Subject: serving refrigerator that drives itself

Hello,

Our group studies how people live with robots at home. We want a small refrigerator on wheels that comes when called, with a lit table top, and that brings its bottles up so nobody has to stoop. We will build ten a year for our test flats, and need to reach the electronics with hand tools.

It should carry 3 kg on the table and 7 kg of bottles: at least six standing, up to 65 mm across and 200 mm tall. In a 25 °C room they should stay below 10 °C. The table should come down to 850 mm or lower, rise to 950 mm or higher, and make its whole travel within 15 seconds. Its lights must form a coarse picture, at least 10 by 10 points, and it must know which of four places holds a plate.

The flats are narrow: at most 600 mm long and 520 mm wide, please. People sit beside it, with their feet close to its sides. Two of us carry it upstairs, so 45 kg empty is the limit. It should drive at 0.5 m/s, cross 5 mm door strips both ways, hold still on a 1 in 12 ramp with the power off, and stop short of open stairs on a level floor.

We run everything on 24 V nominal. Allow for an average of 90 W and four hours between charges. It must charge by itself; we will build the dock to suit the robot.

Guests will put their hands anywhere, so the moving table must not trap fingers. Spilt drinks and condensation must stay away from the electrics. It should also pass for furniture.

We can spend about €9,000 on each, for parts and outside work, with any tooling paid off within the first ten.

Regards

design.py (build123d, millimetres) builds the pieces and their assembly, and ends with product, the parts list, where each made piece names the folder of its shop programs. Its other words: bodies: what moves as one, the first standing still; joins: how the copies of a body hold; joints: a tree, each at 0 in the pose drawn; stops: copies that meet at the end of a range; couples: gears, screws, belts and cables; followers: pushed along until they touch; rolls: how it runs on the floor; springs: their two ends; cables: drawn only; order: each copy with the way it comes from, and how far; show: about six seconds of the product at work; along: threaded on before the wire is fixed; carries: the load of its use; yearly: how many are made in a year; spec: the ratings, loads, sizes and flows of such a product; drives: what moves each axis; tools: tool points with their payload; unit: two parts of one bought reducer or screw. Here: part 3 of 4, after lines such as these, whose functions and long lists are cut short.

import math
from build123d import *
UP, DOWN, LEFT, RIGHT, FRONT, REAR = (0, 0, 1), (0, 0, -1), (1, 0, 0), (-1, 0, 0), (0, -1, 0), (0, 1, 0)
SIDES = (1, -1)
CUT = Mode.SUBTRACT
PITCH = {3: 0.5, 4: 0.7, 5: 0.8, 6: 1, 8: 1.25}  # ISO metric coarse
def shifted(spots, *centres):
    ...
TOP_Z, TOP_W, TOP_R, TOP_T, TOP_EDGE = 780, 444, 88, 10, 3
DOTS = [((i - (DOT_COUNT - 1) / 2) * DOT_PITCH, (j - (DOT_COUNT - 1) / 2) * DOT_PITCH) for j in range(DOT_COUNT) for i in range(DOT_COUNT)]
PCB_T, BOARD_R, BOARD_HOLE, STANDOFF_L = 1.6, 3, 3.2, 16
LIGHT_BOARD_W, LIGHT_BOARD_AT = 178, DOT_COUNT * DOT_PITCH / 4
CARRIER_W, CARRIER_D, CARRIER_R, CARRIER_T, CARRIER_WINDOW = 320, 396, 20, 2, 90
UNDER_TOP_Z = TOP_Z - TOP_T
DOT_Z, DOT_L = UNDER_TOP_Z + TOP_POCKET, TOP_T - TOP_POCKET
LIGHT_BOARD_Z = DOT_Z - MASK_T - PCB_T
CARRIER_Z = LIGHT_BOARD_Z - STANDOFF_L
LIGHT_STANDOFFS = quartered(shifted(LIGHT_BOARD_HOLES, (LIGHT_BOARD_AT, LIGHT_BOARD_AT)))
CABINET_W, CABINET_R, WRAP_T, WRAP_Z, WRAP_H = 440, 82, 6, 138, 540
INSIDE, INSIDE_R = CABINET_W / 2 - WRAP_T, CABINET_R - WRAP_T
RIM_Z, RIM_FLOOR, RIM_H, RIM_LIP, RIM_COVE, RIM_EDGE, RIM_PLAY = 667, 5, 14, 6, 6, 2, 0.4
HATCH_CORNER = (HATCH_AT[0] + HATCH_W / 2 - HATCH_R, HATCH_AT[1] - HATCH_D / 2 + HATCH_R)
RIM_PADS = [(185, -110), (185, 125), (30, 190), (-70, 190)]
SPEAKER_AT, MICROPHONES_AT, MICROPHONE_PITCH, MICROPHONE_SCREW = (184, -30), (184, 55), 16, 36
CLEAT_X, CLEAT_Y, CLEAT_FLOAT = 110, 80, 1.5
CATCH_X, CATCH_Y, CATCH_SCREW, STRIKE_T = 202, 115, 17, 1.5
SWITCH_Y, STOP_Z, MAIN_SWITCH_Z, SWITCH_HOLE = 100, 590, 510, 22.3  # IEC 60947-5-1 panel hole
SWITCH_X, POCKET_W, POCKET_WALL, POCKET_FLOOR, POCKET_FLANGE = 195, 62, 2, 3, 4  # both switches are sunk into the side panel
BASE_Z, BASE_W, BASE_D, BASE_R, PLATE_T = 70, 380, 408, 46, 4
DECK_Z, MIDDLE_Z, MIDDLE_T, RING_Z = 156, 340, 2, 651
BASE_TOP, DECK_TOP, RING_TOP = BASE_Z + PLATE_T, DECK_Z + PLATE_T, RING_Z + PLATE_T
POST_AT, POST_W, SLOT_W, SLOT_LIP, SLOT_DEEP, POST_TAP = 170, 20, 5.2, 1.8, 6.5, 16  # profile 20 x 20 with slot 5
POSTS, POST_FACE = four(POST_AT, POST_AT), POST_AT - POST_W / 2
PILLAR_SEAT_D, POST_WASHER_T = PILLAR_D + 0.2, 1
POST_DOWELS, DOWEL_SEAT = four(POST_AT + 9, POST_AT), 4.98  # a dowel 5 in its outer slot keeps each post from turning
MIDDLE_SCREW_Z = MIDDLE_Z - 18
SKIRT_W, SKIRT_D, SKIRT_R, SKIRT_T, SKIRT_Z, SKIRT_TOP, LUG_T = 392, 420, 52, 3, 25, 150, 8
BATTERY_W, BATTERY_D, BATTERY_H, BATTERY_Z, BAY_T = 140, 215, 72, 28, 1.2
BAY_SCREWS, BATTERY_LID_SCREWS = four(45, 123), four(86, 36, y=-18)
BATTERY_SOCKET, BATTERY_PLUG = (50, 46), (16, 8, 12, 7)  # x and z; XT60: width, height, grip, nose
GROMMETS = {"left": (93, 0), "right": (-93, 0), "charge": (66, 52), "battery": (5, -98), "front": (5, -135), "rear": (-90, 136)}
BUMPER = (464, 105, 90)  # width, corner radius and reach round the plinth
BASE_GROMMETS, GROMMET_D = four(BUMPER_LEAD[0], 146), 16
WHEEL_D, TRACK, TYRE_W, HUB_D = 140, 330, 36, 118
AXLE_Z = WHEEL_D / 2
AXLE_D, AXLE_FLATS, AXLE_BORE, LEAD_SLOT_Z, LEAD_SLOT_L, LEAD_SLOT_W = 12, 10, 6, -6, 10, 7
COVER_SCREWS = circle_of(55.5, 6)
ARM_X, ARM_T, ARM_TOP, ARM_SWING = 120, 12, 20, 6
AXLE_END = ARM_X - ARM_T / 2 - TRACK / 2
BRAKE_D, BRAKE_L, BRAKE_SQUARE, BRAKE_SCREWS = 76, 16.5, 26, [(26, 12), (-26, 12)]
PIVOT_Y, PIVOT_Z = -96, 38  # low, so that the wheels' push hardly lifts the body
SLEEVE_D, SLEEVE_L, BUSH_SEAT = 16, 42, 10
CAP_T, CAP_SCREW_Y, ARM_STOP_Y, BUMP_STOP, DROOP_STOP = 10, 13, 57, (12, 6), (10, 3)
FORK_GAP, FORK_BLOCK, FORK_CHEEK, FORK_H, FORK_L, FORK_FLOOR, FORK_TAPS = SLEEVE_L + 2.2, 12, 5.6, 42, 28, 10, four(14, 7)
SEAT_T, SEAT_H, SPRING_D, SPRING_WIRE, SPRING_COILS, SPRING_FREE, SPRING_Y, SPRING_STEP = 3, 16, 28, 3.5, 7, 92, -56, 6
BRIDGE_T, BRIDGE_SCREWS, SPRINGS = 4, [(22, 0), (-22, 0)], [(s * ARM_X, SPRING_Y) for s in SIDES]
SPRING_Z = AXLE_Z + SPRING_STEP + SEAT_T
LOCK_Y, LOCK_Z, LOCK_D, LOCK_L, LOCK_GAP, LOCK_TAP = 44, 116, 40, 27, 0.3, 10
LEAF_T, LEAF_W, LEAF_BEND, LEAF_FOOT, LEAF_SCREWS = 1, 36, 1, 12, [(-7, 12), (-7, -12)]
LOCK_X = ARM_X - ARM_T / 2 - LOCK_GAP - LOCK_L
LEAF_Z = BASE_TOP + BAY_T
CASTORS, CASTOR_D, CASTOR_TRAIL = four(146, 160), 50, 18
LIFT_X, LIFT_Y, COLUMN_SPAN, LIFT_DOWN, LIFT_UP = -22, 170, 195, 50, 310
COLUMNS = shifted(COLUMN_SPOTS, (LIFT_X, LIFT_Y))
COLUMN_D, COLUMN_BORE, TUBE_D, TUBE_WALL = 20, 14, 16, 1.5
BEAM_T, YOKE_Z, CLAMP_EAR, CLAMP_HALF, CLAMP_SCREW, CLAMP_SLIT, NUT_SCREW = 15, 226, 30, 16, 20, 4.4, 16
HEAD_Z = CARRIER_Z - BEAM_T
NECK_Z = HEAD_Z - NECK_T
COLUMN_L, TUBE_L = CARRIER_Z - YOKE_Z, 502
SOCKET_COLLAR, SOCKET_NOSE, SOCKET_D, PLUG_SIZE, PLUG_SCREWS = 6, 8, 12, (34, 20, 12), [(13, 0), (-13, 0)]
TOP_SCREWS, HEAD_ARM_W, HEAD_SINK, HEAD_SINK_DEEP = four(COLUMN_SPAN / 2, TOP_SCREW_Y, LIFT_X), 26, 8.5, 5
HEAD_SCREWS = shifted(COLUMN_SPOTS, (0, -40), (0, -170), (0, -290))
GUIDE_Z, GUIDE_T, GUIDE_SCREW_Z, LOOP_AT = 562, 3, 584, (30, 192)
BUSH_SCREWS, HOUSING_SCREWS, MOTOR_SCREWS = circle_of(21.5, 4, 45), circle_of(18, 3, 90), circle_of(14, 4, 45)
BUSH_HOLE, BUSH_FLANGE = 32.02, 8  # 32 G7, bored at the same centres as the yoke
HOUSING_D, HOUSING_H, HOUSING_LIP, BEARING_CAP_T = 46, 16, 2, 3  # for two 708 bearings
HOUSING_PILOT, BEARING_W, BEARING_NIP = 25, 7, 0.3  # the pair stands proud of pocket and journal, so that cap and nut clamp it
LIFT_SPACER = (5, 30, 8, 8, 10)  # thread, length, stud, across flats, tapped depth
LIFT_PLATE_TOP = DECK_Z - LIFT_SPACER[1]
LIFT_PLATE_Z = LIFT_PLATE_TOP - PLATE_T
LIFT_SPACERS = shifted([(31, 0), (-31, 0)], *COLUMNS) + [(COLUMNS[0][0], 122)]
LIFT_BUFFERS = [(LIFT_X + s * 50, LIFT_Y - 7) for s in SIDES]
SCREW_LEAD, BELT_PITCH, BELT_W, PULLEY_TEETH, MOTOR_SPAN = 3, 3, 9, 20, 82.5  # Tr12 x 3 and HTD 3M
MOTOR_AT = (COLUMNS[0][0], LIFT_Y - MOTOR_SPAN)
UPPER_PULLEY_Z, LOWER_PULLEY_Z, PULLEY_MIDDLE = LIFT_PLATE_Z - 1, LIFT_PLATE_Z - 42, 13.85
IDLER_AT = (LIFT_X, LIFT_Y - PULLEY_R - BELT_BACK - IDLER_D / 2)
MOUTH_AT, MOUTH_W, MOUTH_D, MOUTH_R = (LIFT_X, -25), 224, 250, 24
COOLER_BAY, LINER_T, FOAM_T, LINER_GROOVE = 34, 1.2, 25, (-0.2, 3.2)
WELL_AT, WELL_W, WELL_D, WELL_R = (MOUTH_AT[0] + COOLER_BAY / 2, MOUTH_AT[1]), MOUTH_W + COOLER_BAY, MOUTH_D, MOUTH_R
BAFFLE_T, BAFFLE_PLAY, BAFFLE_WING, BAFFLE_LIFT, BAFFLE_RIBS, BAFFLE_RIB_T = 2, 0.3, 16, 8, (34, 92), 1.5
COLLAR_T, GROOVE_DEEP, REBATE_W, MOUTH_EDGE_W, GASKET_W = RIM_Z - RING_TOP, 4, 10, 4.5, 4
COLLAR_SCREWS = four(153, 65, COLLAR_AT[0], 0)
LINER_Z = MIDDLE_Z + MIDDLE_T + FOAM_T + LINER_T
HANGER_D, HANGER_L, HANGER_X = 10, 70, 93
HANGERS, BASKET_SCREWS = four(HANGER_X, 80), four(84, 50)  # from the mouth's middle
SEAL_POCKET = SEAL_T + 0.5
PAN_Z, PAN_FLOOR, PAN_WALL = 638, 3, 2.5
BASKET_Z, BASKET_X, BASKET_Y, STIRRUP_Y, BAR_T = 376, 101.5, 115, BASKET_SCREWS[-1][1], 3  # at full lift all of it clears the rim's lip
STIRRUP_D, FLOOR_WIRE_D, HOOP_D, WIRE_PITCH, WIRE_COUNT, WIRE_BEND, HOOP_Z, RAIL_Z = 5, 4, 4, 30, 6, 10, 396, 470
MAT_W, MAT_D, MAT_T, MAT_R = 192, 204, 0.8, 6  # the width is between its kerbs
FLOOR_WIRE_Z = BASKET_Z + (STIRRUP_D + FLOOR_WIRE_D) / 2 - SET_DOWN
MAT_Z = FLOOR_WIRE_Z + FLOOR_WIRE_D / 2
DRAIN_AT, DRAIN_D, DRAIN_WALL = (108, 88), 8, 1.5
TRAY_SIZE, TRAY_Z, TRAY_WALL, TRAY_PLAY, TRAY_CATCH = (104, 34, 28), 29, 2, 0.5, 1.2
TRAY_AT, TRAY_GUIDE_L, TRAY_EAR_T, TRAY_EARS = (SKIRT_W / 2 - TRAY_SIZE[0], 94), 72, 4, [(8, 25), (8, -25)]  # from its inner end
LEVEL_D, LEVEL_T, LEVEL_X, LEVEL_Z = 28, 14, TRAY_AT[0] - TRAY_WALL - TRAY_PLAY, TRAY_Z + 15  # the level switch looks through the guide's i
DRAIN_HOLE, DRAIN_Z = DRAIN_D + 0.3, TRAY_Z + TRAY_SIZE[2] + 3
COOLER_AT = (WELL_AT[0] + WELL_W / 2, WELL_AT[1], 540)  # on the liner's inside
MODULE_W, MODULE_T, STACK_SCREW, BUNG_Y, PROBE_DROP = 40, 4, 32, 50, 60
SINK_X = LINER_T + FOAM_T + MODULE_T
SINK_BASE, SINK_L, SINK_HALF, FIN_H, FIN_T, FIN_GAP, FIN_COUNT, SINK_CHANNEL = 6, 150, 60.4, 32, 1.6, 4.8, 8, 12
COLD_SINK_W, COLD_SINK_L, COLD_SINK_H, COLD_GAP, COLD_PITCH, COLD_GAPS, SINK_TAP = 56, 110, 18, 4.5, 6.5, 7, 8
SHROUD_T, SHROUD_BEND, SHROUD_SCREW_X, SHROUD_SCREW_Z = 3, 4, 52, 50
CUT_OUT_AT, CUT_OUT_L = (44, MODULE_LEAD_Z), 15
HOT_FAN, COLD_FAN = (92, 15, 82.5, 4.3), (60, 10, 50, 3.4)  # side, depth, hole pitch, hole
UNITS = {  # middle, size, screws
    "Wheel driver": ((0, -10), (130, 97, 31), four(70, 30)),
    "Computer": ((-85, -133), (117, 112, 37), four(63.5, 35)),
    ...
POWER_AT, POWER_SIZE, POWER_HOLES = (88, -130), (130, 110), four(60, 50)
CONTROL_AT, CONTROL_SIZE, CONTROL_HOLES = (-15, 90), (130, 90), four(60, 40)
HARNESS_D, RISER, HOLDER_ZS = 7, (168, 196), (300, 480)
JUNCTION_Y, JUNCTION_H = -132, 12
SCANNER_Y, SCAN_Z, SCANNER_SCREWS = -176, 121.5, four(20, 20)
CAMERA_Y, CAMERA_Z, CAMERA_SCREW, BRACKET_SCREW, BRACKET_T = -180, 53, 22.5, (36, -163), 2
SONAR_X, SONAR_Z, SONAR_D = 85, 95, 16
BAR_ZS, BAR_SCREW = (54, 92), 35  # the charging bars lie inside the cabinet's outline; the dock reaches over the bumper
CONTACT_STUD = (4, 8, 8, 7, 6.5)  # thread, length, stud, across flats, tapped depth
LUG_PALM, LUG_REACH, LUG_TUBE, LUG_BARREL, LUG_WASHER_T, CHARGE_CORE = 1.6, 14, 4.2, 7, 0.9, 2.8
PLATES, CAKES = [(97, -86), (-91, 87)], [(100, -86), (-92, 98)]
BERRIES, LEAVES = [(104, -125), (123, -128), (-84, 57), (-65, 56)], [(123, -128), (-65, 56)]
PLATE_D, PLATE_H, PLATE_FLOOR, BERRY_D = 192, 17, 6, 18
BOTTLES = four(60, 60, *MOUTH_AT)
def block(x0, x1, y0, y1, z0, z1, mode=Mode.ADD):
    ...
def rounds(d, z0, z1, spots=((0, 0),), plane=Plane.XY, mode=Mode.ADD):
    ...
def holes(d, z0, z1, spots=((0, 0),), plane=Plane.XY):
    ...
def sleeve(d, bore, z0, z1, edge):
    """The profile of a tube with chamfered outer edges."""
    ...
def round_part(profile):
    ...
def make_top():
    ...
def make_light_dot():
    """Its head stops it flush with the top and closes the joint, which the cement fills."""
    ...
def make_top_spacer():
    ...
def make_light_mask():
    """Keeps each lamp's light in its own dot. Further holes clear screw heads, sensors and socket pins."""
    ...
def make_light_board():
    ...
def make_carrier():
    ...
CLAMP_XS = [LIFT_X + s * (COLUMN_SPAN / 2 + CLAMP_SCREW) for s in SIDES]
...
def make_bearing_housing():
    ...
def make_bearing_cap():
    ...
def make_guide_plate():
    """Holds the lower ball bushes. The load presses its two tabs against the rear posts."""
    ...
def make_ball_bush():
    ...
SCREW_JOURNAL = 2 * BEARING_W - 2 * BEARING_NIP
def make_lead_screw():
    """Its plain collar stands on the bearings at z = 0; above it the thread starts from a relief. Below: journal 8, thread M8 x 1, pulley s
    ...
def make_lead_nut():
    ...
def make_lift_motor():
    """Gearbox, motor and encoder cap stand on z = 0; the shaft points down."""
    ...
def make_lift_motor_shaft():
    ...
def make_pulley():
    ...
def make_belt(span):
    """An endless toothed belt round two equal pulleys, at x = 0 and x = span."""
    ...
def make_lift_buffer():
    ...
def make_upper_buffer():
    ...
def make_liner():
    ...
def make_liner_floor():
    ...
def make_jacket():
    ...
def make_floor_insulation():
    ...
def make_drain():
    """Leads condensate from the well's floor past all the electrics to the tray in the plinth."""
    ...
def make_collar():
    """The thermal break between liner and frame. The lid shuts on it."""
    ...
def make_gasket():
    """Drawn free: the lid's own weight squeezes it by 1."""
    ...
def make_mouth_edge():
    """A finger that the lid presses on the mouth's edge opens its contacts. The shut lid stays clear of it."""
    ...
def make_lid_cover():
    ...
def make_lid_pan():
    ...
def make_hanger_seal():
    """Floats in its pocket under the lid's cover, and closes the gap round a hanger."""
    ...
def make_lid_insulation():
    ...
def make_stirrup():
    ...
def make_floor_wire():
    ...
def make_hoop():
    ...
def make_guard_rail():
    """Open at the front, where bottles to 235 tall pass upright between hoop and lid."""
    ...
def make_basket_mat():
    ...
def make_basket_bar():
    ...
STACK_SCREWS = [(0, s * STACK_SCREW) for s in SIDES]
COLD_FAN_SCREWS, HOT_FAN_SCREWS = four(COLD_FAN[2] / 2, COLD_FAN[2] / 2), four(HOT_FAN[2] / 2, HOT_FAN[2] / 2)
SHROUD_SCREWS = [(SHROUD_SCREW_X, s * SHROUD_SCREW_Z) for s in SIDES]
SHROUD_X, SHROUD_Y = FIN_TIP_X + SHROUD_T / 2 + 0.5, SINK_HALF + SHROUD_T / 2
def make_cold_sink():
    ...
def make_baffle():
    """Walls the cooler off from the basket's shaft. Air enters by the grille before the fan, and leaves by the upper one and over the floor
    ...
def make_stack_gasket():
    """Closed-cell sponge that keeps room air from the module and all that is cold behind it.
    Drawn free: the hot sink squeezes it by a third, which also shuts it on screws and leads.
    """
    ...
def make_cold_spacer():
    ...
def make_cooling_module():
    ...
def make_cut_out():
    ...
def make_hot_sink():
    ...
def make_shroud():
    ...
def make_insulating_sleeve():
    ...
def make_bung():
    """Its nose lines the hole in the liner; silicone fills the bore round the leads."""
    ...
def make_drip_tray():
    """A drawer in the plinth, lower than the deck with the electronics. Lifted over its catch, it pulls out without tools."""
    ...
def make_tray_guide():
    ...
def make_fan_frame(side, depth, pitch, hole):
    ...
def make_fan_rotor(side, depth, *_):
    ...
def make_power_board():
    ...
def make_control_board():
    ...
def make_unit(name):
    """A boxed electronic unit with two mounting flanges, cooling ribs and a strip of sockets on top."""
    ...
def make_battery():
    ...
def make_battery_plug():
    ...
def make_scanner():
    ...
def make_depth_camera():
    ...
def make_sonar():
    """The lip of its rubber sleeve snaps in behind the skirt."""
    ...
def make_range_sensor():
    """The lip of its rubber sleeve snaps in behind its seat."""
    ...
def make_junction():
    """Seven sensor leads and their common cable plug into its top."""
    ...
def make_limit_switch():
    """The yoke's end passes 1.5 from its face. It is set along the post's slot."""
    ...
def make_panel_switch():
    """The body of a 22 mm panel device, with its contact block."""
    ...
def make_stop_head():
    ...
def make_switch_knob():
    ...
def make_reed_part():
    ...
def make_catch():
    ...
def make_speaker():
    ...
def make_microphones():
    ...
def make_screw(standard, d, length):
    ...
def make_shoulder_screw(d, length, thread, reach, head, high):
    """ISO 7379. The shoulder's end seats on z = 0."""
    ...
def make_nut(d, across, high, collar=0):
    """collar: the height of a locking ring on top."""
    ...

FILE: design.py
def make_hexagon_stud(d, length, stud, across, depth):
    up, down = (Align.CENTER, Align.CENTER, Align.MIN), (Align.CENTER, Align.CENTER, Align.MAX)
    with BuildPart() as standoff:
        Cylinder(0.59 * across, length, align=up)
        chamfer(standoff.edges().filter_by(GeomType.CIRCLE), 0.08 * across)  # turned ends, which cut the hexagon's corners
        with BuildSketch():
            RegularPolygon(across / 2, 6, major_radius=False, rotation=30)
        extrude(amount=length, mode=Mode.INTERSECT)
        with Locations((0, 0, length)):
            Cylinder(d / 2, depth, align=down, mode=Mode.SUBTRACT)  # female thread, at its major diameter
        Cylinder(d / 2 - 0.65 * PITCH[d], 1.5 * PITCH[d], align=down)  # undercut
        with Locations((0, 0, -1.5 * PITCH[d])):
            Cylinder(d / 2, stud - 1.5 * PITCH[d], align=down)  # stud
        chamfer(standoff.edges().group_by(Axis.Z)[0], 0.6 * PITCH[d])
    return standoff.part


def make_lug():
    """A copper tube, pressed flat and pierced at one end. The core leaves along x."""
    barrel = Plane.YZ.offset(LUG_REACH - LUG_BARREL)
    with BuildPart() as lug:
        rounds(8, 0, LUG_PALM)
        block(0, 4, -4, 4, 0, LUG_PALM)
        for plane, width, height, radius in ((Plane.YZ.offset(4), 8, LUG_PALM, 0.3), (barrel, LUG_TUBE, LUG_TUBE, 2)):
            with BuildSketch(plane):
                with Locations((0, height / 2)):
                    RectangleRounded(width, height, radius)
        loft()
        rounds(LUG_TUBE, 0, LUG_BARREL, [(0, LUG_TUBE / 2)], barrel)
        holes(CHARGE_CORE, 0, LUG_BARREL, [(0, LUG_TUBE / 2)], barrel)
        holes(4.3, 0, LUG_PALM)
    return lug.part


def make_plain_bush(bore, outside, length, flange):
    r = bore / 2 + 0.02
    return round_part([(r, 1), (flange / 2, 1), (flange / 2, 0), (outside / 2, 0), (outside / 2, 1.8 - length), (outside / 2 - 0.5, 1 - length), (r, 1 - length)])


def make_grommet(hole, bore, panel):
    """A push-in grommet: a flange above the panel, a tapered lip below."""
    r = hole / 2
    return round_part([(bore / 2, 2), (r + 1.5, 2), (r + 2.5, 0), (r, 0), (r, -panel), (r + 0.8, -panel), (r - 0.5, -panel - 3), (bore / 2, -panel - 3)])


def make_tube_bush():
    r, bore = TUBE_D / 2 - TUBE_WALL - 0.02, HARNESS_D / 2
    return round_part([(bore, -2), (TUBE_D / 2, -2), (TUBE_D / 2, 0), (r, 0), (r, 11), (r - 1, 12), (bore, 12)])


def make_cable_holder():
    reach = RISER[1] - FRAME_HALF
    with BuildPart() as holder:
        block(-8, 8, -reach, 2 - reach, -10, 10)
        block(-2, 2, -reach, 0, -3, 3)
        rounds(HARNESS_D + 3, -3, 3)
        holes(HARNESS_D, -3, 3)
        block(-2.5, 2.5, 0, HARNESS_D, -3, 3, CUT)  # the cable snaps in
    return holder.part


def make_foot(d, high):
    return round_part([(0, 0), (d / 2, 0), (0.42 * d, -high), (0, -high)])


def make_ring(d, bore, z0, z1):
    return round_part([(bore / 2, z0), (d / 2, z0), (d / 2, z1), (bore / 2, z1)])


# ================================================================ what it carries
def make_plate():
    r = PLATE_D / 2
    with BuildPart() as plate:
        with BuildSketch(Plane.XZ) as half:
            Polygon((0, 0), (58, 0), (70, 8), (r, PLATE_H - 3), (r, PLATE_H), (68, 12), (60, PLATE_FLOOR), (0, PLATE_FLOOR), align=None)
            fillet(half.vertices().filter_by(lambda v: 1 < v.X < r - 1), 8)
            fillet(half.vertices().group_by(Axis.X)[-1], 1.2)
        revolve(axis=Axis.Z)
    return plate.part


def make_cake():
    with BuildPart() as cake:
        with BuildSketch(Plane.XZ):
            with BuildLine():
                Spline((25, 0), (25, 14), (26, 32), (23.5, 44), (14, 48), (5, 45))
                Polyline((5, 45), (0, 45), (0, 0), (25, 0))
            make_face()
        revolve(axis=Axis.Z)
    return cake.part


def make_berry():
    with BuildPart() as berry:
        rounds(BERRY_D, 0, BERRY_D)
        fillet(berry.edges().filter_by(GeomType.CIRCLE), 6.5)
    return berry.part


def make_mint():
    with BuildPart() as sprig:
        with BuildSketch():
            with PolarLocations(7, 3, 40):
                Ellipse(10, 5.5)
        extrude(amount=2)
    return sprig.part


def make_bottle():
    with BuildPart() as bottle:
        with BuildSketch(Plane.XZ):
            with BuildLine():
                Polyline((14, 165), (14, 190), (0, 190), (0, 0), (28, 0), (31, 3), (31, 105))
                Spline((31, 105), (14, 165), tangents=((0, 1), (0, 1)))
            make_face()
        revolve(axis=Axis.Z)
    return bottle.part


# ================================================================ places
def at(x=0, y=0, z=0, way=UP, turn=0):
    """A place whose own z points along way."""
    tilt = {UP: (0, 0, 0), DOWN: (180, 0, 0), FRONT: (90, 0, 0), REAR: (-90, 0, 0), LEFT: (90, 90, 0), RIGHT: (90, -90, 0)}[way]
    return Location((x, y, z), tilt) * Rotation(0, 0, turn)


def each(spots, z, way=UP):
    return [at(x, y, z, way) for x, y in spots]


def on(bases, *places):
    return [base * place for base in bases for place in places]


WHEELS = [at(TRACK / 2, 0, AXLE_Z, LEFT), at(-TRACK / 2, 0, AXLE_Z, RIGHT)]
ARMS = [at(s * ARM_X, 0, AXLE_Z) for s in SIDES]
FORKS = [at(ARM_X, PIVOT_Y, BASE_Z, DOWN), at(-ARM_X, PIVOT_Y, BASE_Z, DOWN, 180)]
PIVOTS = [at(s * ARM_X, PIVOT_Y, PIVOT_Z, (s, 0, 0)) for s in SIDES]
COOLER, LIFT, MOUTH = at(*COOLER_AT), at(LIFT_X, LIFT_Y), at(*MOUTH_AT)
HALF_TOOTH = 180 / PULLEY_TEETH
SPINDLES = [at(x, y, turn=90 + HALF_TOOTH) for x, y in COLUMNS]
PULLEYS = [at(*MOTOR_AT, UPPER_PULLEY_Z, DOWN), SPINDLES[0] * at(z=UPPER_PULLEY_Z, way=DOWN), *on(SPINDLES, at(z=LOWER_PULLEY_Z))]
BALL_BUSHES = each(COLUMNS, GUIDE_Z) + each(COLUMNS, RING_TOP, DOWN)
WRAP_WALLS = [at(turn=turn) * at(s * along, INSIDE) for turn, along in ((0, CLEAT_X), (180, CLEAT_X), (90, CLEAT_Y)) for s in SIDES]
CLEATS = on(WRAP_WALLS, at(z=DECK_TOP), at(z=RING_Z, way=DOWN, turn=180)) + [at(INSIDE, s * CLEAT_Y, DECK_TOP, turn=-90) for s in SIDES]
ENDS = [at(), at(turn=180)]
LIGHT_BOARDS = [at(turn=90 * k) * at(LIGHT_BOARD_AT, LIGHT_BOARD_AT, LIGHT_BOARD_Z) for k in range(4)]
PANEL_DEVICES = [at(SWITCH_X, SWITCH_Y, z, LEFT) for z in (STOP_Z, MAIN_SWITCH_Z)]
SLEEVES = [COOLER * at(SINK_X + SINK_BASE, y, z, LEFT) for y, z in STACK_SCREWS]
LIMIT_ZS = [YOKE_Z + BEAM_T / 2 + travel for travel in (-LIFT_DOWN, LIFT_UP)]
POST_FACES = {  # where a screw enters a post's slot, and the thickness that it clamps
    "Middle deck screw": ([at(x, math.copysign(POST_FACE, y), MIDDLE_SCREW_Z, FRONT if y > 0 else REAR) for x, y in POSTS], MIDDLE_T),
    "Guide plate screw": ([at(s * POST_AT, POST_FACE, GUIDE_SCREW_Z, FRONT) for s in SIDES], GUIDE_T),
    "Limit switch screw": ([at(-POST_AT, FRAME_HALF, z, REAR) for z in LIMIT_ZS], 3),
}
SLOT_NUTS = [place * at(z=-SLOT_LIP) for places, _ in POST_FACES.values() for place in places]
HOT_FAN_X = SHROUD_X + SHROUD_T / 2
UNDER_PLATE = [spot for spot in DOTS if any(spot[0] * x > 0 and spot[1] * y > 0 for x, y in PLATES)]  # a quarter that senses a plate shines blue
BAR_Y = SKIRT_D / 2
LUGS = [at(0, BAR_Y - CONTACT_STUD[1], z, FRONT) for z in BAR_ZS]
LOCKS = [at(s * LOCK_X, LOCK_Y, LOCK_Z, (s, 0, 0)) for s in SIDES]
REED_Y = 18


def make_slot_nut():
    with BuildPart() as nut:
        block(-4, 4, -5.75, 5.75, -3.7, 0)
        chamfer(nut.edges().filter_by(Axis.Y).group_by(Axis.Z)[0], 1.3)
        block(-2.4, 2.4, -5.75, 5.75, 0, 0.8)
        holes(5, -3.7, 0.8)
    return nut.part


# Screws in tapped metal, set screws and the lead screws' nuts go in with medium threadlocker; none near the acrylic top or where current passes.
SCREWS = {  # standard, thread, length, places
    "Hub cover screw": ("ISO7380", 3, 10, on(WHEELS, *each(COVER_SCREWS, -TYRE_W / 2, DOWN))),
    "Axle cap screw": ("ISO4762", 5, 25, on(ARMS, *[at(0, s * CAP_SCREW_Y, -AXLE_FLATS / 2 - CAP_T, DOWN) for s in SIDES])),
    "Brake screw": ("ISO4762", 4, 18, on(WHEELS, *each(BRAKE_SCREWS, AXLE_END, DOWN))),
    "Fork screw": ("ISO4762", 5, 14, each(FORK_SCREWS, BASE_TOP)),
    "Bridge screw": ("ISO4762", 4, 25, each(shifted(BRIDGE_SCREWS, *SPRINGS), DECK_TOP + BRIDGE_T)),  # long enough to bite while the spring is free
    "Battery bay screw": ("ISO7380", 4, 6, each(BAY_SCREWS, BASE_Z - BAY_T, DOWN)),
    "Battery lid screw": ("ISO7380", 4, 6, each(BATTERY_LID_SCREWS, BASE_TOP + BAY_T)),
    "Leaf screw": ("ISO7380", 4, 8, each(LOCK_SCREWS, LEAF_Z + LEAF_T)),
    "Magnet screw": ("ISO7380", 5, 8, on(LOCKS, at(z=-LEAF_T, way=DOWN))),
    "Scanner screw": ("ISO7380", 3, 8, each(shifted(SCANNER_SCREWS, (0, SCANNER_Y)), BASE_Z, DOWN)),
    "Camera screw": ("ISO7380", 3, 5, [at(s * CAMERA_SCREW, CAMERA_Y + BRACKET_T, CAMERA_Z, REAR) for s in SIDES]),
    "Bracket screw": ("ISO7380", 4, 8, each(BRACKET_SCREWS, BASE_Z - BRACKET_T, DOWN)),
    "Post bolt": ("ISO4762", 5, 100, each(POSTS, BASE_Z - POST_WASHER_T, DOWN)),
    "Ring screw": ("ISO4762", 5, 16, each(POSTS, RING_TOP)),
    **{name: ("ISO7380", 5, 8, on(places, at(z=grip))) for name, (places, grip) in POST_FACES.items()},
    "Unit screw": ("ISO7380", 3, 6, each(UNIT_SCREWS, DECK_TOP + 2)),
    "Board screw": ("ISO7380", 3, 6, each(BOARD_STANDOFFS, DECK_Z + STANDOFF_L + PCB_T)),
    "Housing screw": ("ISO4762", 4, 25, each(shifted(HOUSING_SCREWS, *COLUMNS), LIFT_PLATE_TOP + HOUSING_H + BEARING_CAP_T)),
    "Spacer screw": ("ISO7380", 5, 12, each(LIFT_SPACERS, DECK_TOP)),
    "Idler screw": ("ISO7380", 5, 12, each([IDLER_AT], LIFT_PLATE_TOP)),
    "Motor screw": ("ISO4762", 3, 10, each(shifted(MOTOR_SCREWS, MOTOR_AT), LIFT_PLATE_Z, DOWN)),
    "Pulley set screw": ("ISO4026", 3, 4, on(PULLEYS, at(6.5, 0, 3.75, LEFT))),
    "Lead nut screw": ("ISO4762", 4, 16, on([LIFT], *each(NUT_SCREWS, YOKE_Z - 8, DOWN))),
    "Yoke clamp screw": ("ISO4762", 6, 30, [at(x, LIFT_Y + CLAMP_HALF, YOKE_Z + BEAM_T / 2, REAR) for x in CLAMP_XS]),
    "Head clamp screw": ("ISO4762", 6, 30, [at(x, LIFT_Y + CLAMP_HALF, HEAD_Z + BEAM_T / 2, REAR) for x in CLAMP_XS]),
    "Tube set screw": ("ISO4026", 5, 8, [at(LIFT_X, LIFT_Y + TUBE_D / 2 + 8, YOKE_Z + BEAM_T / 2, REAR)]),
    "Ball bush screw": ("ISO4762", 5, 8, on(BALL_BUSHES, *each(BUSH_SCREWS, -2.9, DOWN))),
    "Stack screw": ("ISO4762", 4, 45, on(SLEEVES, at(z=2.5))),
    "Cold fan screw": ("ISO7380", 3, 20, [COOLER * at(BAFFLE_T - COOLER_BAY, y, z, RIGHT) for y, z in COLD_FAN_SCREWS]),
    "Hot fan screw": ("ISO7380", 3, 18, [COOLER * at(HOT_FAN_X + HOT_FAN[1], y, z, LEFT) for y, z in HOT_FAN_SCREWS]),

    "Shroud screw": ("ISO7380", 3, 6, [COOLER * at(x, s * (SINK_HALF + SHROUD_T), z, (0, s, 0)) for s in SIDES for x, z in SHROUD_SCREWS]),
    "Tray screw": ("ISO7380", 3, 8, each(TRAY_SCREWS, BASE_Z - TRAY_EAR_T, DOWN)),
    "Catch screw": ("ISO7380", 3, 8, each(CATCH_SCREWS, RING_Z - 3, DOWN)),
    "Microphone screw": ("ISO7380", 3, 8, each(MICROPHONE_SCREWS, RING_TOP + 4)),
    "Wrap screw": ("ISO7380", 4, 8, each(WRAP_SCREWS, DECK_Z, DOWN) + each(WRAP_SCREWS, RING_TOP)),
    "Panel screw": ("ISO7380", 4, 8, each(PANEL_SCREWS, DECK_Z, DOWN)),
    "Rim screw": ("ISO10642", 4, 22, each(COLLAR_SCREWS, RIM_Z + RIM_FLOOR)),
    "Skirt screw": ("ISO7380", 4, 12, each(SKIRT_SCREWS, BASE_Z - LUG_T, DOWN)),
    "Charging bar screw": ("ISO7380", 3, 10, [at(s * BAR_SCREW, BAR_Y - SKIRT_T, z, FRONT) for z in BAR_ZS for s in SIDES]),
    "Lug screw": ("ISO7380", 4, 8, on(LUGS, at(z=LUG_PALM + LUG_WASHER_T))),
    "Basket screw": ("DIN653", 4, 8, on([MOUTH], *each(BASKET_SCREWS, PAN_Z - BAR_T, DOWN))),  # the raised basket comes off by hand, for wiping the well
    "Plug screw": ("ISO7380", 3, 6, on([LIFT], *each(PLUG_SCREWS, CARRIER_Z + CARRIER_T))),
    "Carrier screw": ("ISO7380", 4, 8, on([LIFT], *each(HEAD_SCREWS, CARRIER_Z + CARRIER_T))),
    "Neck screw": ("ISO7380", 4, 10, on([LIFT], *each(HEAD_SCREWS, NECK_Z, DOWN))),
    "Light board screw": ("ISO7380", 3, 6, each(LIGHT_STANDOFFS, LIGHT_BOARD_Z + PCB_T)),
    "Top screw": ("ISO4762", 4, 40, each(TOP_SCREWS, HEAD_Z + HEAD_SINK_DEEP, DOWN)),
}

PLACES = {
    "Base plate": [at(z=BASE_Z)],
    "Pillar": each(POSTS, BASE_TOP),
    "Post washer": each(POSTS, BASE_Z, DOWN),
    "Chassis deck": [at(z=DECK_Z)],
    "Post": each(POSTS, DECK_TOP),
    "Post dowel": each(POST_DOWELS, DECK_Z),
    "Slot nut": SLOT_NUTS,
    "Middle deck": [at(z=MIDDLE_Z)],
    "Upper ring": [at(z=RING_Z)],
    "Battery bay": [at(z=BASE_Z)],
    "Battery lid": [at(z=BASE_TOP)],
    "Battery": [at(z=BATTERY_Z)],
    "Battery plug": [at(BATTERY_SOCKET[0], -BATTERY_D / 2, BATTERY_SOCKET[1], FRONT)],
    **dict.fromkeys(["Axle", "Lead sleeve", "Stator", "Encoder reader", "Hub", "Hub cover", "Magnet ring", "Encoder ring", "Tyre"], WHEELS),
    **dict.fromkeys(["Wheel bearing inner", "Wheel bearing outer"], on(WHEELS, at(z=-20), at(z=14 + WHEEL_FLOAT))),
    **dict.fromkeys(["Brake", "Brake disc"], on(WHEELS, at(z=BRAKE_Z))),
    "Arm": ARMS,
    "Axle cap": on(ARMS, at(z=-AXLE_FLATS / 2 - CAP_T)),
    "Pivot fork": FORKS,
    "Pivot sleeve": PIVOTS,
    "Pivot bush": on(PIVOTS, at(z=SLEEVE_L / 2), at(z=-SLEEVE_L / 2, way=DOWN)),
    "Pivot screw": on(PIVOTS, at(z=-FORK_GAP / 2)),
    "Spring seat": each(SPRINGS, SPRING_Z - SEAT_T) + each(SPRINGS, DECK_TOP, DOWN),
    "Spring": each(SPRINGS, SPRING_Z),
    "Spring bridge": each(SPRINGS, DECK_TOP),
    "Lock leaf": [at(LOCK_X, LOCK_Y, LEAF_Z), at(-LOCK_X, LOCK_Y, LEAF_Z, turn=180)],
    "Lock magnet": LOCKS,
    "Bump stop": [at(s * ARM_X, ARM_STOP_Y, BASE_Z) for s in SIDES],
    "Droop stop": [at(s * ARM_X, ARM_STOP_Y, BASE_TOP, DOWN) for s in SIDES],
    **dict.fromkeys(["Castor head", "Castor fork"], each(CASTORS, BASE_Z)),
    "Castor wheel": each(shifted(CASTORS, (0, CASTOR_TRAIL)), CASTOR_D / 2, LEFT),
    "Castor nut": each(CASTORS, BASE_TOP),
    "Lift plate": [at(z=LIFT_PLATE_Z)],
    "Lift spacer": each(LIFT_SPACERS, LIFT_PLATE_TOP),
    "Bearing housing": each(COLUMNS, LIFT_PLATE_TOP),
    "Bearing cap": each(COLUMNS, LIFT_PLATE_TOP + HOUSING_H),
    **dict.fromkeys(["Screw bearing inner", "Screw bearing outer"], on(SPINDLES, *[at(z=LIFT_PLATE_TOP + HOUSING_LIP + z) for z in (BEARING_W, 0)])),
    "Lock nut": on(SPINDLES, at(z=LIFT_PLATE_TOP + HOUSING_LIP - 4)),
    "Lead screw": on(SPINDLES, at(z=LIFT_PLATE_TOP + HOUSING_H)),
    "Lead nut": each(COLUMNS, YOKE_Z),
    **dict.fromkeys(["Lift motor", "Lift motor shaft"], [at(*MOTOR_AT, LIFT_PLATE_TOP)]),
    **dict.fromkeys(["Idler post", "Idler roller"], [at(*IDLER_AT, LOWER_PULLEY_Z + PULLEY_MIDDLE)]),
    "Pulley": PULLEYS,
    "Motor belt": [at(*COLUMNS[0], UPPER_PULLEY_Z - PULLEY_MIDDLE, turn=-90)],
    "Link belt": [at(*COLUMNS[0], LOWER_PULLEY_Z + PULLEY_MIDDLE, turn=180)],
    "Lift buffer": each(LIFT_BUFFERS, DECK_TOP),
    "Upper buffer": each(COLUMNS, GUIDE_Z - BUSH_FLANGE, DOWN),
    **dict.fromkeys(["Yoke", "Cable tube"], [LIFT * at(z=YOKE_Z)]),
    "Column": each(COLUMNS, YOKE_Z),
    "Guide plate": [at(z=GUIDE_Z)],
    "Ball bush": BALL_BUSHES,
    "Limit switch": [at(-POST_AT, FRAME_HALF, z) for z in LIMIT_ZS],
    "Head": [LIFT * at(z=HEAD_Z)],
    "Carrier": [at(z=CARRIER_Z)],
    "Harness socket": [LIFT * at(z=YOKE_Z + TUBE_L)],
    "Top plug": [LIFT * at(z=CARRIER_Z)],
    "Standoff": each(BOARD_STANDOFFS, DECK_Z) + each(LIGHT_STANDOFFS, CARRIER_Z),
    "Light board": LIGHT_BOARDS,
    "Light mask": on(LIGHT_BOARDS, at(z=PCB_T)),
    "Top spacer": each(TOP_SCREWS, CARRIER_Z + CARRIER_T),
    "Top": [at(z=UNDER_TOP_Z)],
    "Light dot": each([spot for spot in DOTS if spot not in UNDER_PLATE], DOT_Z),
    "Light dot lit blue": each(UNDER_PLATE, DOT_Z),
    "Insert": each(TOP_SCREWS, UNDER_TOP_Z, DOWN) + on([MOUTH], *each(BASKET_SCREWS, PAN_Z, DOWN)),
    **dict.fromkeys(["Neck", "Pinch strip"], [at(z=NECK_Z)]),
    "Floor insulation": [at(*WELL_AT, MIDDLE_Z + MIDDLE_T)],
    "Liner floor": [at(*WELL_AT, LINER_Z - LINER_T)],
    **dict.fromkeys(["Liner", "Jacket"], [at(*WELL_AT, LINER_Z)]),
    "Collar": [at(z=RING_TOP)],
    **dict.fromkeys(["Gasket", "Mouth edge"], [MOUTH * at(z=RIM_Z - GROOVE_DEEP)]),
    **dict.fromkeys(["Rim", "Lid cover"], [at(z=RIM_Z)]),
    "Lid pan": [MOUTH * at(z=PAN_Z)],
    "Lid insulation": [MOUTH * at(z=PAN_Z + PAN_FLOOR)],
    "Hanger": on([MOUTH], *each(HANGERS, HEAD_Z, DOWN)),
    "Hanger seal": on([MOUTH], *each(HANGERS, RIM_Z - SEAL_POCKET)),
    "Basket bar": [MOUTH * at(0, s * STIRRUP_Y, PAN_Z - BAR_T) for s in SIDES],
    "Stirrup": [MOUTH * at(0, s * STIRRUP_Y, BASKET_Z) for s in SIDES],
    "Floor wire": [MOUTH * at((k - (WIRE_COUNT - 1) / 2) * WIRE_PITCH, 0, FLOOR_WIRE_Z) for k in range(WIRE_COUNT)],
    "Hoop": [MOUTH * at(z=HOOP_Z)],
    "Guard rail": [MOUTH * at(z=RAIL_Z)],
    "Basket mat": [MOUTH * at(z=MAT_Z)],
    **dict.fromkeys(["Cold sink", "Baffle", "Hot sink", "Shroud"], [COOLER]),
    "Stack gasket": [COOLER * at(LINER_T + FOAM_T, way=LEFT)],
    "Cold spacer": [COOLER * at(LINER_T)],
    "Cooling module": [COOLER * at(LINER_T + FOAM_T)],
    "Insulating sleeve": SLEEVES,
    "Wave washer": on(SLEEVES, at(z=2)),
    **dict.fromkeys(["Cold fan", "Cold fan rotor"], [COOLER * at(-COLD_SINK_H, way=RIGHT)]),
    **dict.fromkeys(["Hot fan", "Hot fan rotor"], [COOLER * at(HOT_FAN_X, way=LEFT)]),
    "Cut-out": [COOLER * at(SINK_X, *CUT_OUT_AT)],
    "Drain": [at(*DRAIN_AT, DRAIN_Z)],
    **dict.fromkeys(["Drip tray", "Tray guide"], [at(*TRAY_AT, TRAY_Z)]),
    "Level switch": [at(LEVEL_X, TRAY_AT[1], LEVEL_Z, RIGHT)],
    "Thermistor": [COOLER * at(0, BUNG_Y - WELL_AT[1], -PROBE_DROP, RIGHT), COOLER * at(SINK_X + SINK_BASE, 0, -PROBE_DROP, LEFT)],
    "Bung": [COOLER * at(LINER_T, BUNG_Y - WELL_AT[1], 0, LEFT)],
    **dict.fromkeys(["Wrap", "Side panel"], [at(z=WRAP_Z)]),
    "Switch pocket": [at()],
    "Cleat": CLEATS,
    "Catch": [at(CATCH_X, s * CATCH_Y, RING_Z) for s in SIDES],
    "Strike": [at(INSIDE, s * CATCH_Y, RING_Z - 8, RIGHT) for s in SIDES],
    "Dark insert": [at(*HATCH_CORNER, RIM_Z)],
    "Rim pad": each(RIM_PADS, RING_TOP, DOWN),
    "Column wiper": each(COLUMNS, RIM_Z),
    "Tube wiper": [LIFT * at(z=RIM_Z)],
    "Speaker membrane": [at(*SPEAKER_AT, RIM_Z + RIM_FLOOR)],
    "Microphone membrane": [at(*MICROPHONES_AT, RIM_Z + RIM_FLOOR)],
    "Front skirt": ENDS[:1],
    "Rear skirt": ENDS[1:],
    "Bumper": ENDS,
    "Sonar": on(ENDS, *[at(s * SONAR_X, -SKIRT_D / 2, SONAR_Z, FRONT) for s in SIDES]),
    "Charging bar": [at(0, BAR_Y, z, REAR) for z in BAR_ZS],
    "Contact stud": [at(0, BAR_Y, z, FRONT) for z in BAR_ZS],
    "Lug": LUGS,
    "Lug washer": on(LUGS, at(z=LUG_PALM)),
    "Laser scanner": [at(0, SCANNER_Y, BASE_TOP)],
    "Camera bracket": [at(0, CAMERA_Y, BASE_Z)],
    "Depth camera": [at(0, CAMERA_Y, CAMERA_Z)],
    "Cliff sensor": on(ENDS, *[eye.location for eye in CLIFF_EYES]),
    "Overhang sensor": on(ENDS, *[eye.location for eye in OVERHANG_EYES]),
    "Junction": on(ENDS, at(0, JUNCTION_Y, BASE_TOP)),
    **{name: [at(*middle, DECK_TOP)] for name, (middle, _, _) in UNITS.items()},
    "Power board": [at(*POWER_AT, DECK_Z + STANDOFF_L)],
    "Control board": [at(*CONTROL_AT, DECK_Z + STANDOFF_L)],
    "Deck grommet": each(GROMMETS.values(), DECK_TOP),
    "Base grommet": each(BASE_GROMMETS, BASE_TOP),
    "Tube bush": [LIFT * at(z=YOKE_Z)],
    "Cable holder": [at(*RISER, z) for z in HOLDER_ZS],
    "Loop grommet": [at(*LOOP_AT, GUIDE_Z + GUIDE_T)],
    **dict.fromkeys(["Stop button", "Stop button head"], PANEL_DEVICES[:1]),
    **dict.fromkeys(["Main switch", "Main switch knob"], PANEL_DEVICES[1:]),
    "Panel nut": on(PANEL_DEVICES, at(z=-POCKET_FLOOR - 6)),
    "Reed switch": [at(INSIDE - 15, REED_Y, DECK_TOP)],
    "Reed magnet": [at(INSIDE - 4, REED_Y, DECK_TOP + 1)],
    "Speaker": [at(*SPEAKER_AT, RING_Z)],
    "Microphone array": [at(*MICROPHONES_AT, RING_TOP)],
    "Dessert plate": each(PLATES, TOP_Z),
    "Cake": each(CAKES, TOP_Z + PLATE_FLOOR),
    "Raspberry": each(BERRIES, TOP_Z + PLATE_FLOOR),
    "Mint": each(LEAVES, TOP_Z + PLATE_FLOOR + BERRY_D),
    "Bottle": each(BOTTLES, MAT_Z + MAT_T),
    **{name: places for name, (*_, places) in SCREWS.items()},
}


def copies(name, part):
    return [place * part for place in PLACES[name]]


def screws(name):
    return copies(name, make_screw(*SCREWS[name][:3]))


if __name__ == "__main__":
    assembly = Compound(children=[
        *copies("Base plate", make_base_plate()),  # Base plate
        *copies("Pillar", make_pillar()),  # Pillar
        *copies("Post washer", make_ring(10, 5.3, 0, POST_WASHER_T)),  # Post washer
        *copies("Chassis deck", make_chassis_deck()),  # Chassis deck
        *copies("Post", make_post()),  # Post
        *copies("Post dowel", round_part(sleeve(5, 0, 0, 10, 0.5))),  # Post dowel
        *copies("Slot nut", make_slot_nut()),  # Slot nut
        *copies("Middle deck", make_middle_deck()),  # Middle deck
        *copies("Upper ring", make_upper_ring()),  # Upper ring
        *copies("Battery bay", make_battery_bay()),  # Battery bay
        *copies("Battery lid", make_battery_lid()),  # Battery lid
        *copies("Battery", make_battery()),  # Battery
        *copies("Battery plug", make_battery_plug()),  # Battery plug
        *copies("Axle", make_axle()),  # Axle
        *copies("Lead sleeve", make_lead_sleeve()),  # Lead sleeve
        *copies("Stator", make_stator()),  # Stator
        *copies("Encoder reader", make_encoder_reader()),  # Encoder reader
        *copies("Brake", make_brake()),  # Brake
        *copies("Brake disc", make_brake_disc()),  # Brake disc
        *copies("Hub", make_hub()),  # Hub
        *copies("Hub cover", make_hub_cover()),  # Hub cover
        *copies("Magnet ring", make_magnet_ring()),  # Magnet ring
        *copies("Encoder ring", make_encoder_ring()),  # Encoder ring
        *copies("Tyre", make_tyre()),  # Tyre
        *copies("Wheel bearing inner", bearing_ring(12, 28, 8, outer=False)),  # Wheel bearing inner
        *copies("Wheel bearing outer", bearing_ring(12, 28, 8, outer=True)),  # Wheel bearing outer
        *copies("Arm", make_arm()),  # Arm
        *copies("Axle cap", make_axle_cap()),  # Axle cap
        *copies("Pivot fork", make_pivot_fork()),  # Pivot fork
        *copies("Pivot sleeve", make_pivot_sleeve()),  # Pivot sleeve
        *copies("Pivot bush", make_plain_bush(8, BUSH_SEAT, 9.5, 15)),  # Pivot bush
        *copies("Pivot screw", make_shoulder_screw(8, 50, 6, 11, 13, 5.5)),  # Pivot screw
        *copies("Spring seat", make_spring_seat()),  # Spring seat
        *copies("Spring", make_spring()),  # Spring
        *copies("Spring bridge", make_spring_bridge()),  # Spring bridge
        *copies("Lock leaf", make_lock_leaf()),  # Lock leaf
        *copies("Lock magnet", make_lock_magnet()),  # Lock magnet
        *copies("Bump stop", make_foot(*BUMP_STOP)),  # Bump stop
        *copies("Droop stop", make_foot(*DROOP_STOP)),  # Droop stop
        *copies("Castor head", make_castor_head()),  # Castor head
        *copies("Castor fork", make_castor_fork()),  # Castor fork
        *copies("Castor wheel", make_castor_wheel()),  # Castor wheel
        *copies("Castor nut", make_nut(10, 16, 8.4, 3)),  # Castor nut
        *copies("Lift plate", make_lift_plate()),  # Lift plate
        *copies("Lift spacer", make_hexagon_stud(*LIFT_SPACER)),  # Lift spacer
        *copies("Bearing housing", make_bearing_housing()),  # Bearing housing
        *copies("Bearing cap", make_bearing_cap()),  # Bearing cap
        *copies("Screw bearing inner", bearing_ring(8, 22, 7, outer=False)),  # Screw bearing inner
        *copies("Screw bearing outer", bearing_ring(8, 22, 7, outer=True)),  # Screw bearing outer
        *copies("Lock nut", make_nut(8, 13, 4)),  # Lock nut
        *copies("Lead screw", make_lead_screw()),  # Lead screw
        *copies("Lead nut", make_lead_nut()),  # Lead nut
        *copies("Lift motor", make_lift_motor()),  # Lift motor
        *copies("Lift motor shaft", make_lift_motor_shaft()),  # Lift motor shaft
        *copies("Pulley", make_pulley()),  # Pulley
        *copies("Motor belt", make_belt(MOTOR_SPAN)),  # Motor belt
        *copies("Link belt", make_belt(COLUMN_SPAN)),  # Link belt
        *copies("Idler post", make_idler_post()),  # Idler post
        *copies("Idler roller", make_idler_roller()),  # Idler roller
        *copies("Lift buffer", make_lift_buffer()),  # Lift buffer
        *copies("Upper buffer", make_upper_buffer()),  # Upper buffer
        *copies("Yoke", make_yoke()),  # Yoke
        *copies("Cable tube", make_cable_tube()),  # Cable tube
        *copies("Column", make_column()),  # Column
        *copies("Guide plate", make_guide_plate()),  # Guide plate
        *copies("Ball bush", make_ball_bush()),  # Ball bush
        *copies("Limit switch", make_limit_switch()),  # Limit switch
        *copies("Head", make_head()),  # Head
        *copies("Carrier", make_carrier()),  # Carrier
        *copies("Harness socket", make_harness_socket()),  # Harness socket
        *copies("Top plug", make_top_plug()),  # Top plug
        *copies("Standoff", make_ring(4.2, 3, 0, STANDOFF_L)),  # Standoff
        *copies("Light board", make_light_board()),  # Light board
        *copies("Light mask", make_light_mask()),  # Light mask
        *copies("Top spacer", make_top_spacer()),  # Top spacer
        *copies("Top", make_top()),  # Top
        *copies("Light dot", make_light_dot()),  # Light dot
        *copies("Light dot lit blue", make_light_dot()),  # Light dot lit blue
        *copies("Insert", make_ring(5, 4, -6, 0)),  # Insert
        *copies("Neck", make_neck()),  # Neck
        *copies("Pinch strip", make_pinch_strip()),  # Pinch strip
        *copies("Floor insulation", make_floor_insulation()),  # Floor insulation
        *copies("Liner floor", make_liner_floor()),  # Liner floor
        *copies("Liner", make_liner()),  # Liner
        *copies("Jacket", make_jacket()),  # Jacket
        *copies("Collar", make_collar()),  # Collar
        *copies("Gasket", make_gasket()),  # Gasket
        *copies("Mouth edge", make_mouth_edge()),  # Mouth edge
        *copies("Rim", make_rim()),  # Rim
        *copies("Lid cover", make_lid_cover()),  # Lid cover
        *copies("Lid pan", make_lid_pan()),  # Lid pan
        *copies("Lid insulation", make_lid_insulation()),  # Lid insulation
        *copies("Hanger", make_shoulder_screw(HANGER_D, HANGER_L, 8, 13, 16, 7)),  # Hanger
        *copies("Hanger seal", make_hanger_seal()),  # Hanger seal
        *copies("Basket bar", make_basket_bar()),  # Basket bar
        *copies("Stirrup", make_stirrup()),  # Stirrup
        *copies("Floor wire", make_floor_wire()),  # Floor wire
        *copies("Hoop", make_hoop()),  # Hoop
        *copies("Guard rail", make_guard_rail()),  # Guard rail
        *copies("Basket mat", make_basket_mat()),  # Basket mat
        *copies("Cold sink", make_cold_sink()),  # Cold sink
        *copies("Baffle", make_baffle()),  # Baffle
        *copies("Hot sink", make_hot_sink()),  # Hot sink
        *copies("Shroud", make_shroud()),  # Shroud
        *copies("Cold spacer", make_cold_spacer()),  # Cold spacer
        *copies("Cooling module", make_cooling_module()),  # Cooling module
        *copies("Stack gasket", make_stack_gasket()),  # Stack gasket
        *copies("Insulating sleeve", make_insulating_sleeve()),  # Insulating sleeve
        *copies("Wave washer", make_ring(9, 4.3, 0, 0.5)),  # Wave washer
        *copies("Cold fan", make_fan_frame(*COLD_FAN)),  # Cold fan
        *copies("Cold fan rotor", make_fan_rotor(*COLD_FAN)),  # Cold fan rotor
        *copies("Hot fan", make_fan_frame(*HOT_FAN)),  # Hot fan
        *copies("Hot fan rotor", make_fan_rotor(*HOT_FAN)),  # Hot fan rotor
        *copies("Cut-out", make_cut_out()),  # Cut-out
        *copies("Drain", make_drain()),  # Drain
        *copies("Drip tray", make_drip_tray()),  # Drip tray
        *copies("Tray guide", make_tray_guide()),  # Tray guide
        *copies("Level switch", round_part(sleeve(LEVEL_D, 0, 0, LEVEL_T, 1))),  # Level switch
        *copies("Thermistor", make_ring(8, 0, 0, 5)),  # Thermistor
        *copies("Bung", make_bung()),  # Bung
        *copies("Wrap", make_wrap()),  # Wrap
        *copies("Side panel", make_side_panel()),  # Side panel
        *copies("Switch pocket", make_switch_pocket()),  # Switch pocket
        *copies("Cleat", make_cleat()),  # Cleat
        *copies("Catch", make_catch()),  # Catch
        *copies("Strike", make_strike()),  # Strike
        *copies("Dark insert", make_dark_insert()),  # Dark insert
        *copies("Rim pad", make_foot(20, COLLAR_T)),  # Rim pad
        *copies("Column wiper", make_wiper(COLUMN_D)),  # Column wiper
        *copies("Tube wiper", make_wiper(TUBE_D)),  # Tube wiper
        *copies("Speaker membrane", make_membrane(34, 34)),  # Speaker membrane
        *copies("Microphone membrane", make_membrane(12, 60)),  # Microphone membrane
        *copies("Front skirt", make_front_skirt()),  # Front skirt
        *copies("Rear skirt", make_rear_skirt()),  # Rear skirt
        *copies("Bumper", make_bumper(*BUMPER)),  # Bumper
        *copies("Sonar", make_sonar()),  # Sonar
        *copies("Charging bar", make_charging_bar()),  # Charging bar
        *copies("Contact stud", make_hexagon_stud(*CONTACT_STUD)),  # Contact stud
        *copies("Lug", make_lug()),  # Lug
        *copies("Lug washer", make_ring(7.6, 4.1, 0, LUG_WASHER_T)),  # Lug washer
        *copies("Laser scanner", make_scanner()),  # Laser scanner
        *copies("Camera bracket", make_camera_bracket()),  # Camera bracket
        *copies("Depth camera", make_depth_camera()),  # Depth camera
        *copies("Cliff sensor", make_range_sensor()),  # Cliff sensor
        *copies("Overhang sensor", make_range_sensor()),  # Overhang sensor
        *copies("Junction", make_junction()),  # Junction
        *copies("Wheel driver", make_unit("Wheel driver")),  # Wheel driver
        *copies("Computer", make_unit("Computer")),  # Computer
        *copies("Converter 12 V", make_unit("Converter 12 V")),  # Converter 12 V
        *copies("Converter 5 V", make_unit("Converter 5 V")),  # Converter 5 V
        *copies("Inertial unit", make_unit("Inertial unit")),  # Inertial unit
        *copies("Power board", make_power_board()),  # Power board
        *copies("Control board", make_control_board()),  # Control board
        *copies("Deck grommet", make_grommet(GROMMET_D, 11, PLATE_T)),  # Deck grommet
        *copies("Base grommet", make_grommet(GROMMET_D, 11, PLATE_T)),  # Base grommet
        *copies("Tube bush", make_tube_bush()),  # Tube bush
        *copies("Cable holder", make_cable_holder()),  # Cable holder
        *copies("Loop grommet", make_grommet(12, HARNESS_D, GUIDE_T)),  # Loop grommet
        *copies("Stop button", make_panel_switch()),  # Stop button
        *copies("Stop button head", make_stop_head()),  # Stop button head
        *copies("Main switch", make_panel_switch()),  # Main switch
        *copies("Main switch knob", make_switch_knob()),  # Main switch knob
        *copies("Panel nut", make_nut(22, 27, 6)),  # Panel nut
        *copies("Reed switch", make_reed_part()),  # Reed switch
        *copies("Reed magnet", make_reed_part()),  # Reed magnet

        *copies("Speaker", make_speaker()),  # Speaker
        *copies("Microphone array", make_microphones()),  # Microphone array
        *copies("Dessert plate", make_plate()),  # Dessert plate
        *copies("Cake", make_cake()),  # Cake
        *copies("Raspberry", make_berry()),  # Raspberry
        *copies("Mint", make_mint()),  # Mint
        *copies("Bottle", make_bottle()),  # Bottle
        *screws("Hub cover screw"),  # Hub cover screw
        *screws("Axle cap screw"),  # Axle cap screw
        *screws("Fork screw"),  # Fork screw
        *screws("Brake screw"),  # Brake screw
        *screws("Bridge screw"),  # Bridge screw
        *screws("Battery bay screw"),  # Battery bay screw
        *screws("Battery lid screw"),  # Battery lid screw
        *screws("Leaf screw"),  # Leaf screw
        *screws("Magnet screw"),  # Magnet screw
        *screws("Scanner screw"),  # Scanner screw
        *screws("Camera screw"),  # Camera screw
        *screws("Bracket screw"),  # Bracket screw
        *screws("Post bolt"),  # Post bolt
        *screws("Ring screw"),  # Ring screw
        *screws("Middle deck screw"),  # Middle deck screw
        *screws("Guide plate screw"),  # Guide plate screw
        *screws("Limit switch screw"),  # Limit switch screw
        *screws("Unit screw"),  # Unit screw
        *screws("Board screw"),  # Board screw
        *screws("Housing screw"),  # Housing screw
        *screws("Spacer screw"),  # Spacer screw
        *screws("Idler screw"),  # Idler screw
        *screws("Motor screw"),  # Motor screw
        *screws("Pulley set screw"),  # Pulley set screw
        *screws("Lead nut screw"),  # Lead nut screw
        *screws("Yoke clamp screw"),  # Yoke clamp screw
        *screws("Head clamp screw"),  # Head clamp screw
        *screws("Tube set screw"),  # Tube set screw
        *screws("Ball bush screw"),  # Ball bush screw
        *screws("Stack screw"),  # Stack screw
        *screws("Cold fan screw"),  # Cold fan screw
        *screws("Hot fan screw"),  # Hot fan screw
        *screws("Shroud screw"),  # Shroud screw
        *screws("Tray screw"),  # Tray screw
        *screws("Catch screw"),  # Catch screw
        *screws("Microphone screw"),  # Microphone screw
        *screws("Wrap screw"),  # Wrap screw
        *screws("Panel screw"),  # Panel screw
        *screws("Rim screw"),  # Rim screw
        *screws("Skirt screw"),  # Skirt screw
        *screws("Charging bar screw"),  # Charging bar screw
        *screws("Lug screw"),  # Lug screw
        *screws("Basket screw"),  # Basket screw
        *screws("Plug screw"),  # Plug screw
        *screws("Carrier screw"),  # Carrier screw
        *screws("Neck screw"),  # Neck screw
        *screws("Light board screw"),  # Light board screw
        *screws("Top screw"),  # Top screw
    ])


# ================================================================ the product
def named(name, *numbers):
    """The names of some copies of a piece, or of all."""
    return [f"{name}-{k}" for k in numbers or range(1, len(PLACES[name]) + 1)]


def every(*names):
    return [copy for name in names for copy in named(name)]


def share(name, k, parts=2):
    """The numbers of the copies that belong to the k-th of several like assemblies."""
    count = len(PLACES[name]) // parts
    return range((k - 1) * count + 1, k * count + 1)


def of_side(k, *names):
    return [copy for name in names for copy in named(name, *share(name, k))]


def made(material, finish, *names):
    return {name: {"folder": name.lower().replace(" ", "_"), "material": material, "finish": finish} for name in names}


def bought(what, material, finish, grams, **more):
    return {"bought": what, "material": material, "finish": finish, "grams": grams, **more}


def threads(d, z0, z1, spots=((0, 0),), male=False, pitch=None, plane=Plane.XY):
    return [{"male": male, "d": d, "pitch": pitch or PITCH[d], "from": plane.from_local_coords((x, y, z0)), "to": plane.from_local_coords((x, y, z1))} for x, y in spots]


def stud_threads(d, length, stud, _, depth):
    return threads(d, -1.5 * PITCH[d], -stud, male=True) + threads(d, length, length - depth)


WHITE, VENEER = "#e4ddd0 plastic", "teak"
MOTOR_KIT = "frameless outer-rotor brushless hub motor 104 x 20, 24 V, 3 N m at 4 A, 6 N m peak"
ENCODER = "magnetic ring encoder 46, 4096 counts, with Hall signals"
CASTOR = "apparatus castor with rubber wheel 50, 70 high, trail 18, threaded stem M10 x 20, 40 kg"
BRAKE = "thin spring-applied brake 76 x 16.5, 2.5 N m, 24 V 7 W, hollow, disc for a square hub 26"
IDLER = "smooth belt idler 16 x 11 with ball bearings, on a post with thread M5"
LEAD_SCREW = "lead screw Tr12 x 3, 400 long, cut thread, end machined with a plain collar, with flanged polymer nut"
GEAR_MOTOR = "planetary gear motor 36 mm, 10 to 1, 24 V, 600 rpm, 0.5 N m, shaft 6, Hall encoder"
ANGULAR = "angular contact ball bearing 708, 8 x 22 x 7"
STOP_BUTTON, MAIN_SWITCH = "emergency stop button 22 mm, 40 mm head, 2 NC, for panels to 6", "rotary main switch 22 mm, 32 V 20 A"
BIG_FAN, SMALL_FAN = "axial fan 92 x 92 x 15, 24 V 2 W", "axial fan 60 x 60 x 10, 24 V 1 W"

PIECES = {
    **made("aluminium 5052-H32", "aluminium", "Base plate", "Chassis deck", "Middle deck", "Upper ring", "Carrier", "Camera bracket", "Bearing cap", "Liner", "Liner floor", "Shroud",
           "Lift plate", "Spring bridge"),
    **made("aluminium 6061-T6", "aluminium", "Pillar", "Hub", "Hub cover", "Pivot fork", "Spring seat", "Bearing housing", "Yoke", "Head", "Top spacer", "Cold sink", "Cold spacer"),
    **made("aluminium 6063-T6", "aluminium", "Post", "Cleat", "Hot sink", "Cable tube"),
    **made("mild steel S235", "zinc steel", "Arm"),
    **made("structural steel S355", "zinc steel", "Axle cap", "Guide plate"),
    **made("galvanised steel DX51D", "zinc steel", "Battery bay", "Battery lid", "Strike"),
    **made("steel C45", "blackened steel", "Axle", "Pivot sleeve"),
    **made("hardened shaft steel", "chrome", "Column"),
    **made("spring steel", "blackened steel", "Spring"),
    **made("stainless steel 304", "stainless steel", "Basket bar", "Stirrup", "Floor wire", "Hoop", "Guard rail", "Basket mat", "Lock leaf"),
    **made("copper", "nickel", "Charging bar"),
    **made("acetal (POM)", "black plastic", "Insulating sleeve"),
    **made("acetal (POM)", "white plastic", "Hanger seal"),
    **made("acrylic", "clear", "Drain"),
    **made("acrylic", WHITE, "Top"),  # a warning not to lean on it is printed along both side edges
    **made("acrylic", "#ffffff plastic", "Light dot"),
    "Light dot lit blue": {"folder": "light_dot", "material": "acrylic", "finish": "#6f7dff plastic"},  # the same opal dot, lit blue from below
    **made("acrylic", "#20140e plastic", "Dark insert"),
    **made("ABS", WHITE, "Neck", "Rim", "Lid cover", "Collar"),
    **made("PA12", WHITE, "Front skirt", "Rear skirt", "Lid pan", "Drip tray", "Tray guide", "Baffle", "Switch pocket"),
    **made("plywood", VENEER, "Wrap", "Side panel"),
    **made("foam", "light grey foam", "Jacket", "Floor insulation", "Lid insulation"),
    **made("foam", "white foam", "Light mask"),
    **made("foam", "black foam", "Stack gasket"),
    **made("FR4", "green", "Light board", "Power board", "Control board"),
    **{name: {"bought": f"{standard} M{d}x{length}"} for name, (standard, d, length, _) in SCREWS.items()},
    "Castor nut": {"bought": "ISO7040 M10"},
    "Basket screw": bought("knurled thumb screw M4 x 8, low, head 16 x 3.5", "stainless steel 304", "stainless steel", 6, threads=threads(4, 0, -8, male=True)),
    "Post dowel": {"bought": "ISO2338 5x10"},
    "Post washer": {"bought": "ISO7089 M5"},
    "Lock nut": {"bought": "ISO4035 M8x1"},
    "Wave washer": {"bought": "DIN137 M4"},  # drawn as pressed flat by its screw
    "Standoff": {"bought": f"STANDOFF M3x{STANDOFF_L}"},
    "Insert": {"bought": "INSERT M4x6"},
    "Bump stop": {"bought": "FOOT 12x6"},
    "Droop stop": {"bought": "FOOT 10x3"},
    "Rim pad": {"bought": "FOOT 20x12"},
    "Wheel bearing inner": {"bought": "BEARING 6001"},
    "Wheel bearing outer": {"bought": "BEARING 6001"},
    "Screw bearing inner": bought(ANGULAR, "bearing steel", "steel", 4),
    "Screw bearing outer": bought(ANGULAR, "bearing steel", "steel", 8),
    "Slot nut": bought("T-slot nut for profile, slot 5, M5, slide-in, steel", "mild steel", "zinc steel", 2.2, threads=threads(5, 0.8, -3.7)),
    "Stator": bought(MOTOR_KIT, "electrical steel and copper", "copper", 680),
    "Magnet ring": bought(MOTOR_KIT, "steel and neodymium", "dark grey steel", 275),
    "Brake": bought(BRAKE, "steel and copper", "zinc steel", 420, threads=threads(4, 0, 7, BRAKE_SCREWS)),
    "Brake disc": bought(BRAKE, "friction lining", "black", 18),
    "Lead sleeve": bought("silicone cable sleeve 8 x 0.5, cut to length", "silicone rubber", "white rubber", 0.1),
    "Encoder reader": bought(ENCODER, "FR4", "green", 8),
    "Encoder ring": bought(ENCODER, "bonded ferrite", "black", 4),
    "Tyre": bought("solid polyurethane tyre 140 x 36, bore 118", "polyurethane", "dark grey rubber", 185),
    "Lock magnet": bought("holding electromagnet 40 x 27, 550 N, 24 V 5.5 W, continuous duty", "steel and copper", "zinc steel", 210, threads=threads(5, 0, LOCK_TAP)),
    "Pivot bush": bought("flanged plain bush 8 x 10 x 9.5, flange 15, plastic", "filled pa6 with solid lubricant", "dark grey plastic", 0.53),
    "Pivot screw": bought("shoulder screw 8 x 50, M6, ISO 7379, 12.9", "alloy steel 12.9", "blackened steel", 27, threads=threads(6, 0, -11, male=True)),
    "Hanger": bought("shoulder screw 10 x 70, M8, ISO 7379, stainless", "stainless steel 304", "stainless steel", 58, threads=threads(8, 0, -13, male=True)),
    "Castor head": bought(CASTOR, "zinc steel", "zinc steel", 37, threads=threads(10, 0, 20, male=True, pitch=1.5)),
    "Castor fork": bought(CASTOR, "zinc steel", "zinc steel", 57),
    "Castor wheel": bought(CASTOR, "rubber", "grey", 32),
    "Lead screw": bought(LEAD_SCREW, "steel C45", "steel", 300, threads=threads(8, -SCREW_JOURNAL, -20, male=True, pitch=1)),
    "Lead nut": bought(LEAD_SCREW, "acetal (POM)", "black plastic", 24),
    "Lift motor": bought(GEAR_MOTOR, "steel and zinc", "steel", 385, threads=threads(3, 0, 7, MOTOR_SCREWS)),
    "Lift motor shaft": bought(GEAR_MOTOR, "steel C45", "steel", 6),
    "Pulley": bought("timing pulley HTD 3M, 20 teeth, 9 mm belt, bore 6", "aluminium 6061", "aluminium", 10.6, threads=threads(3, 3, 7, [(0, 3.75)], plane=Plane.YZ)),
    "Motor belt": bought("timing belt round-tooth 3 mm, 9 wide, endless, 225 long, 75 teeth", "rubber", "black rubber", 4.4, flexible=True),
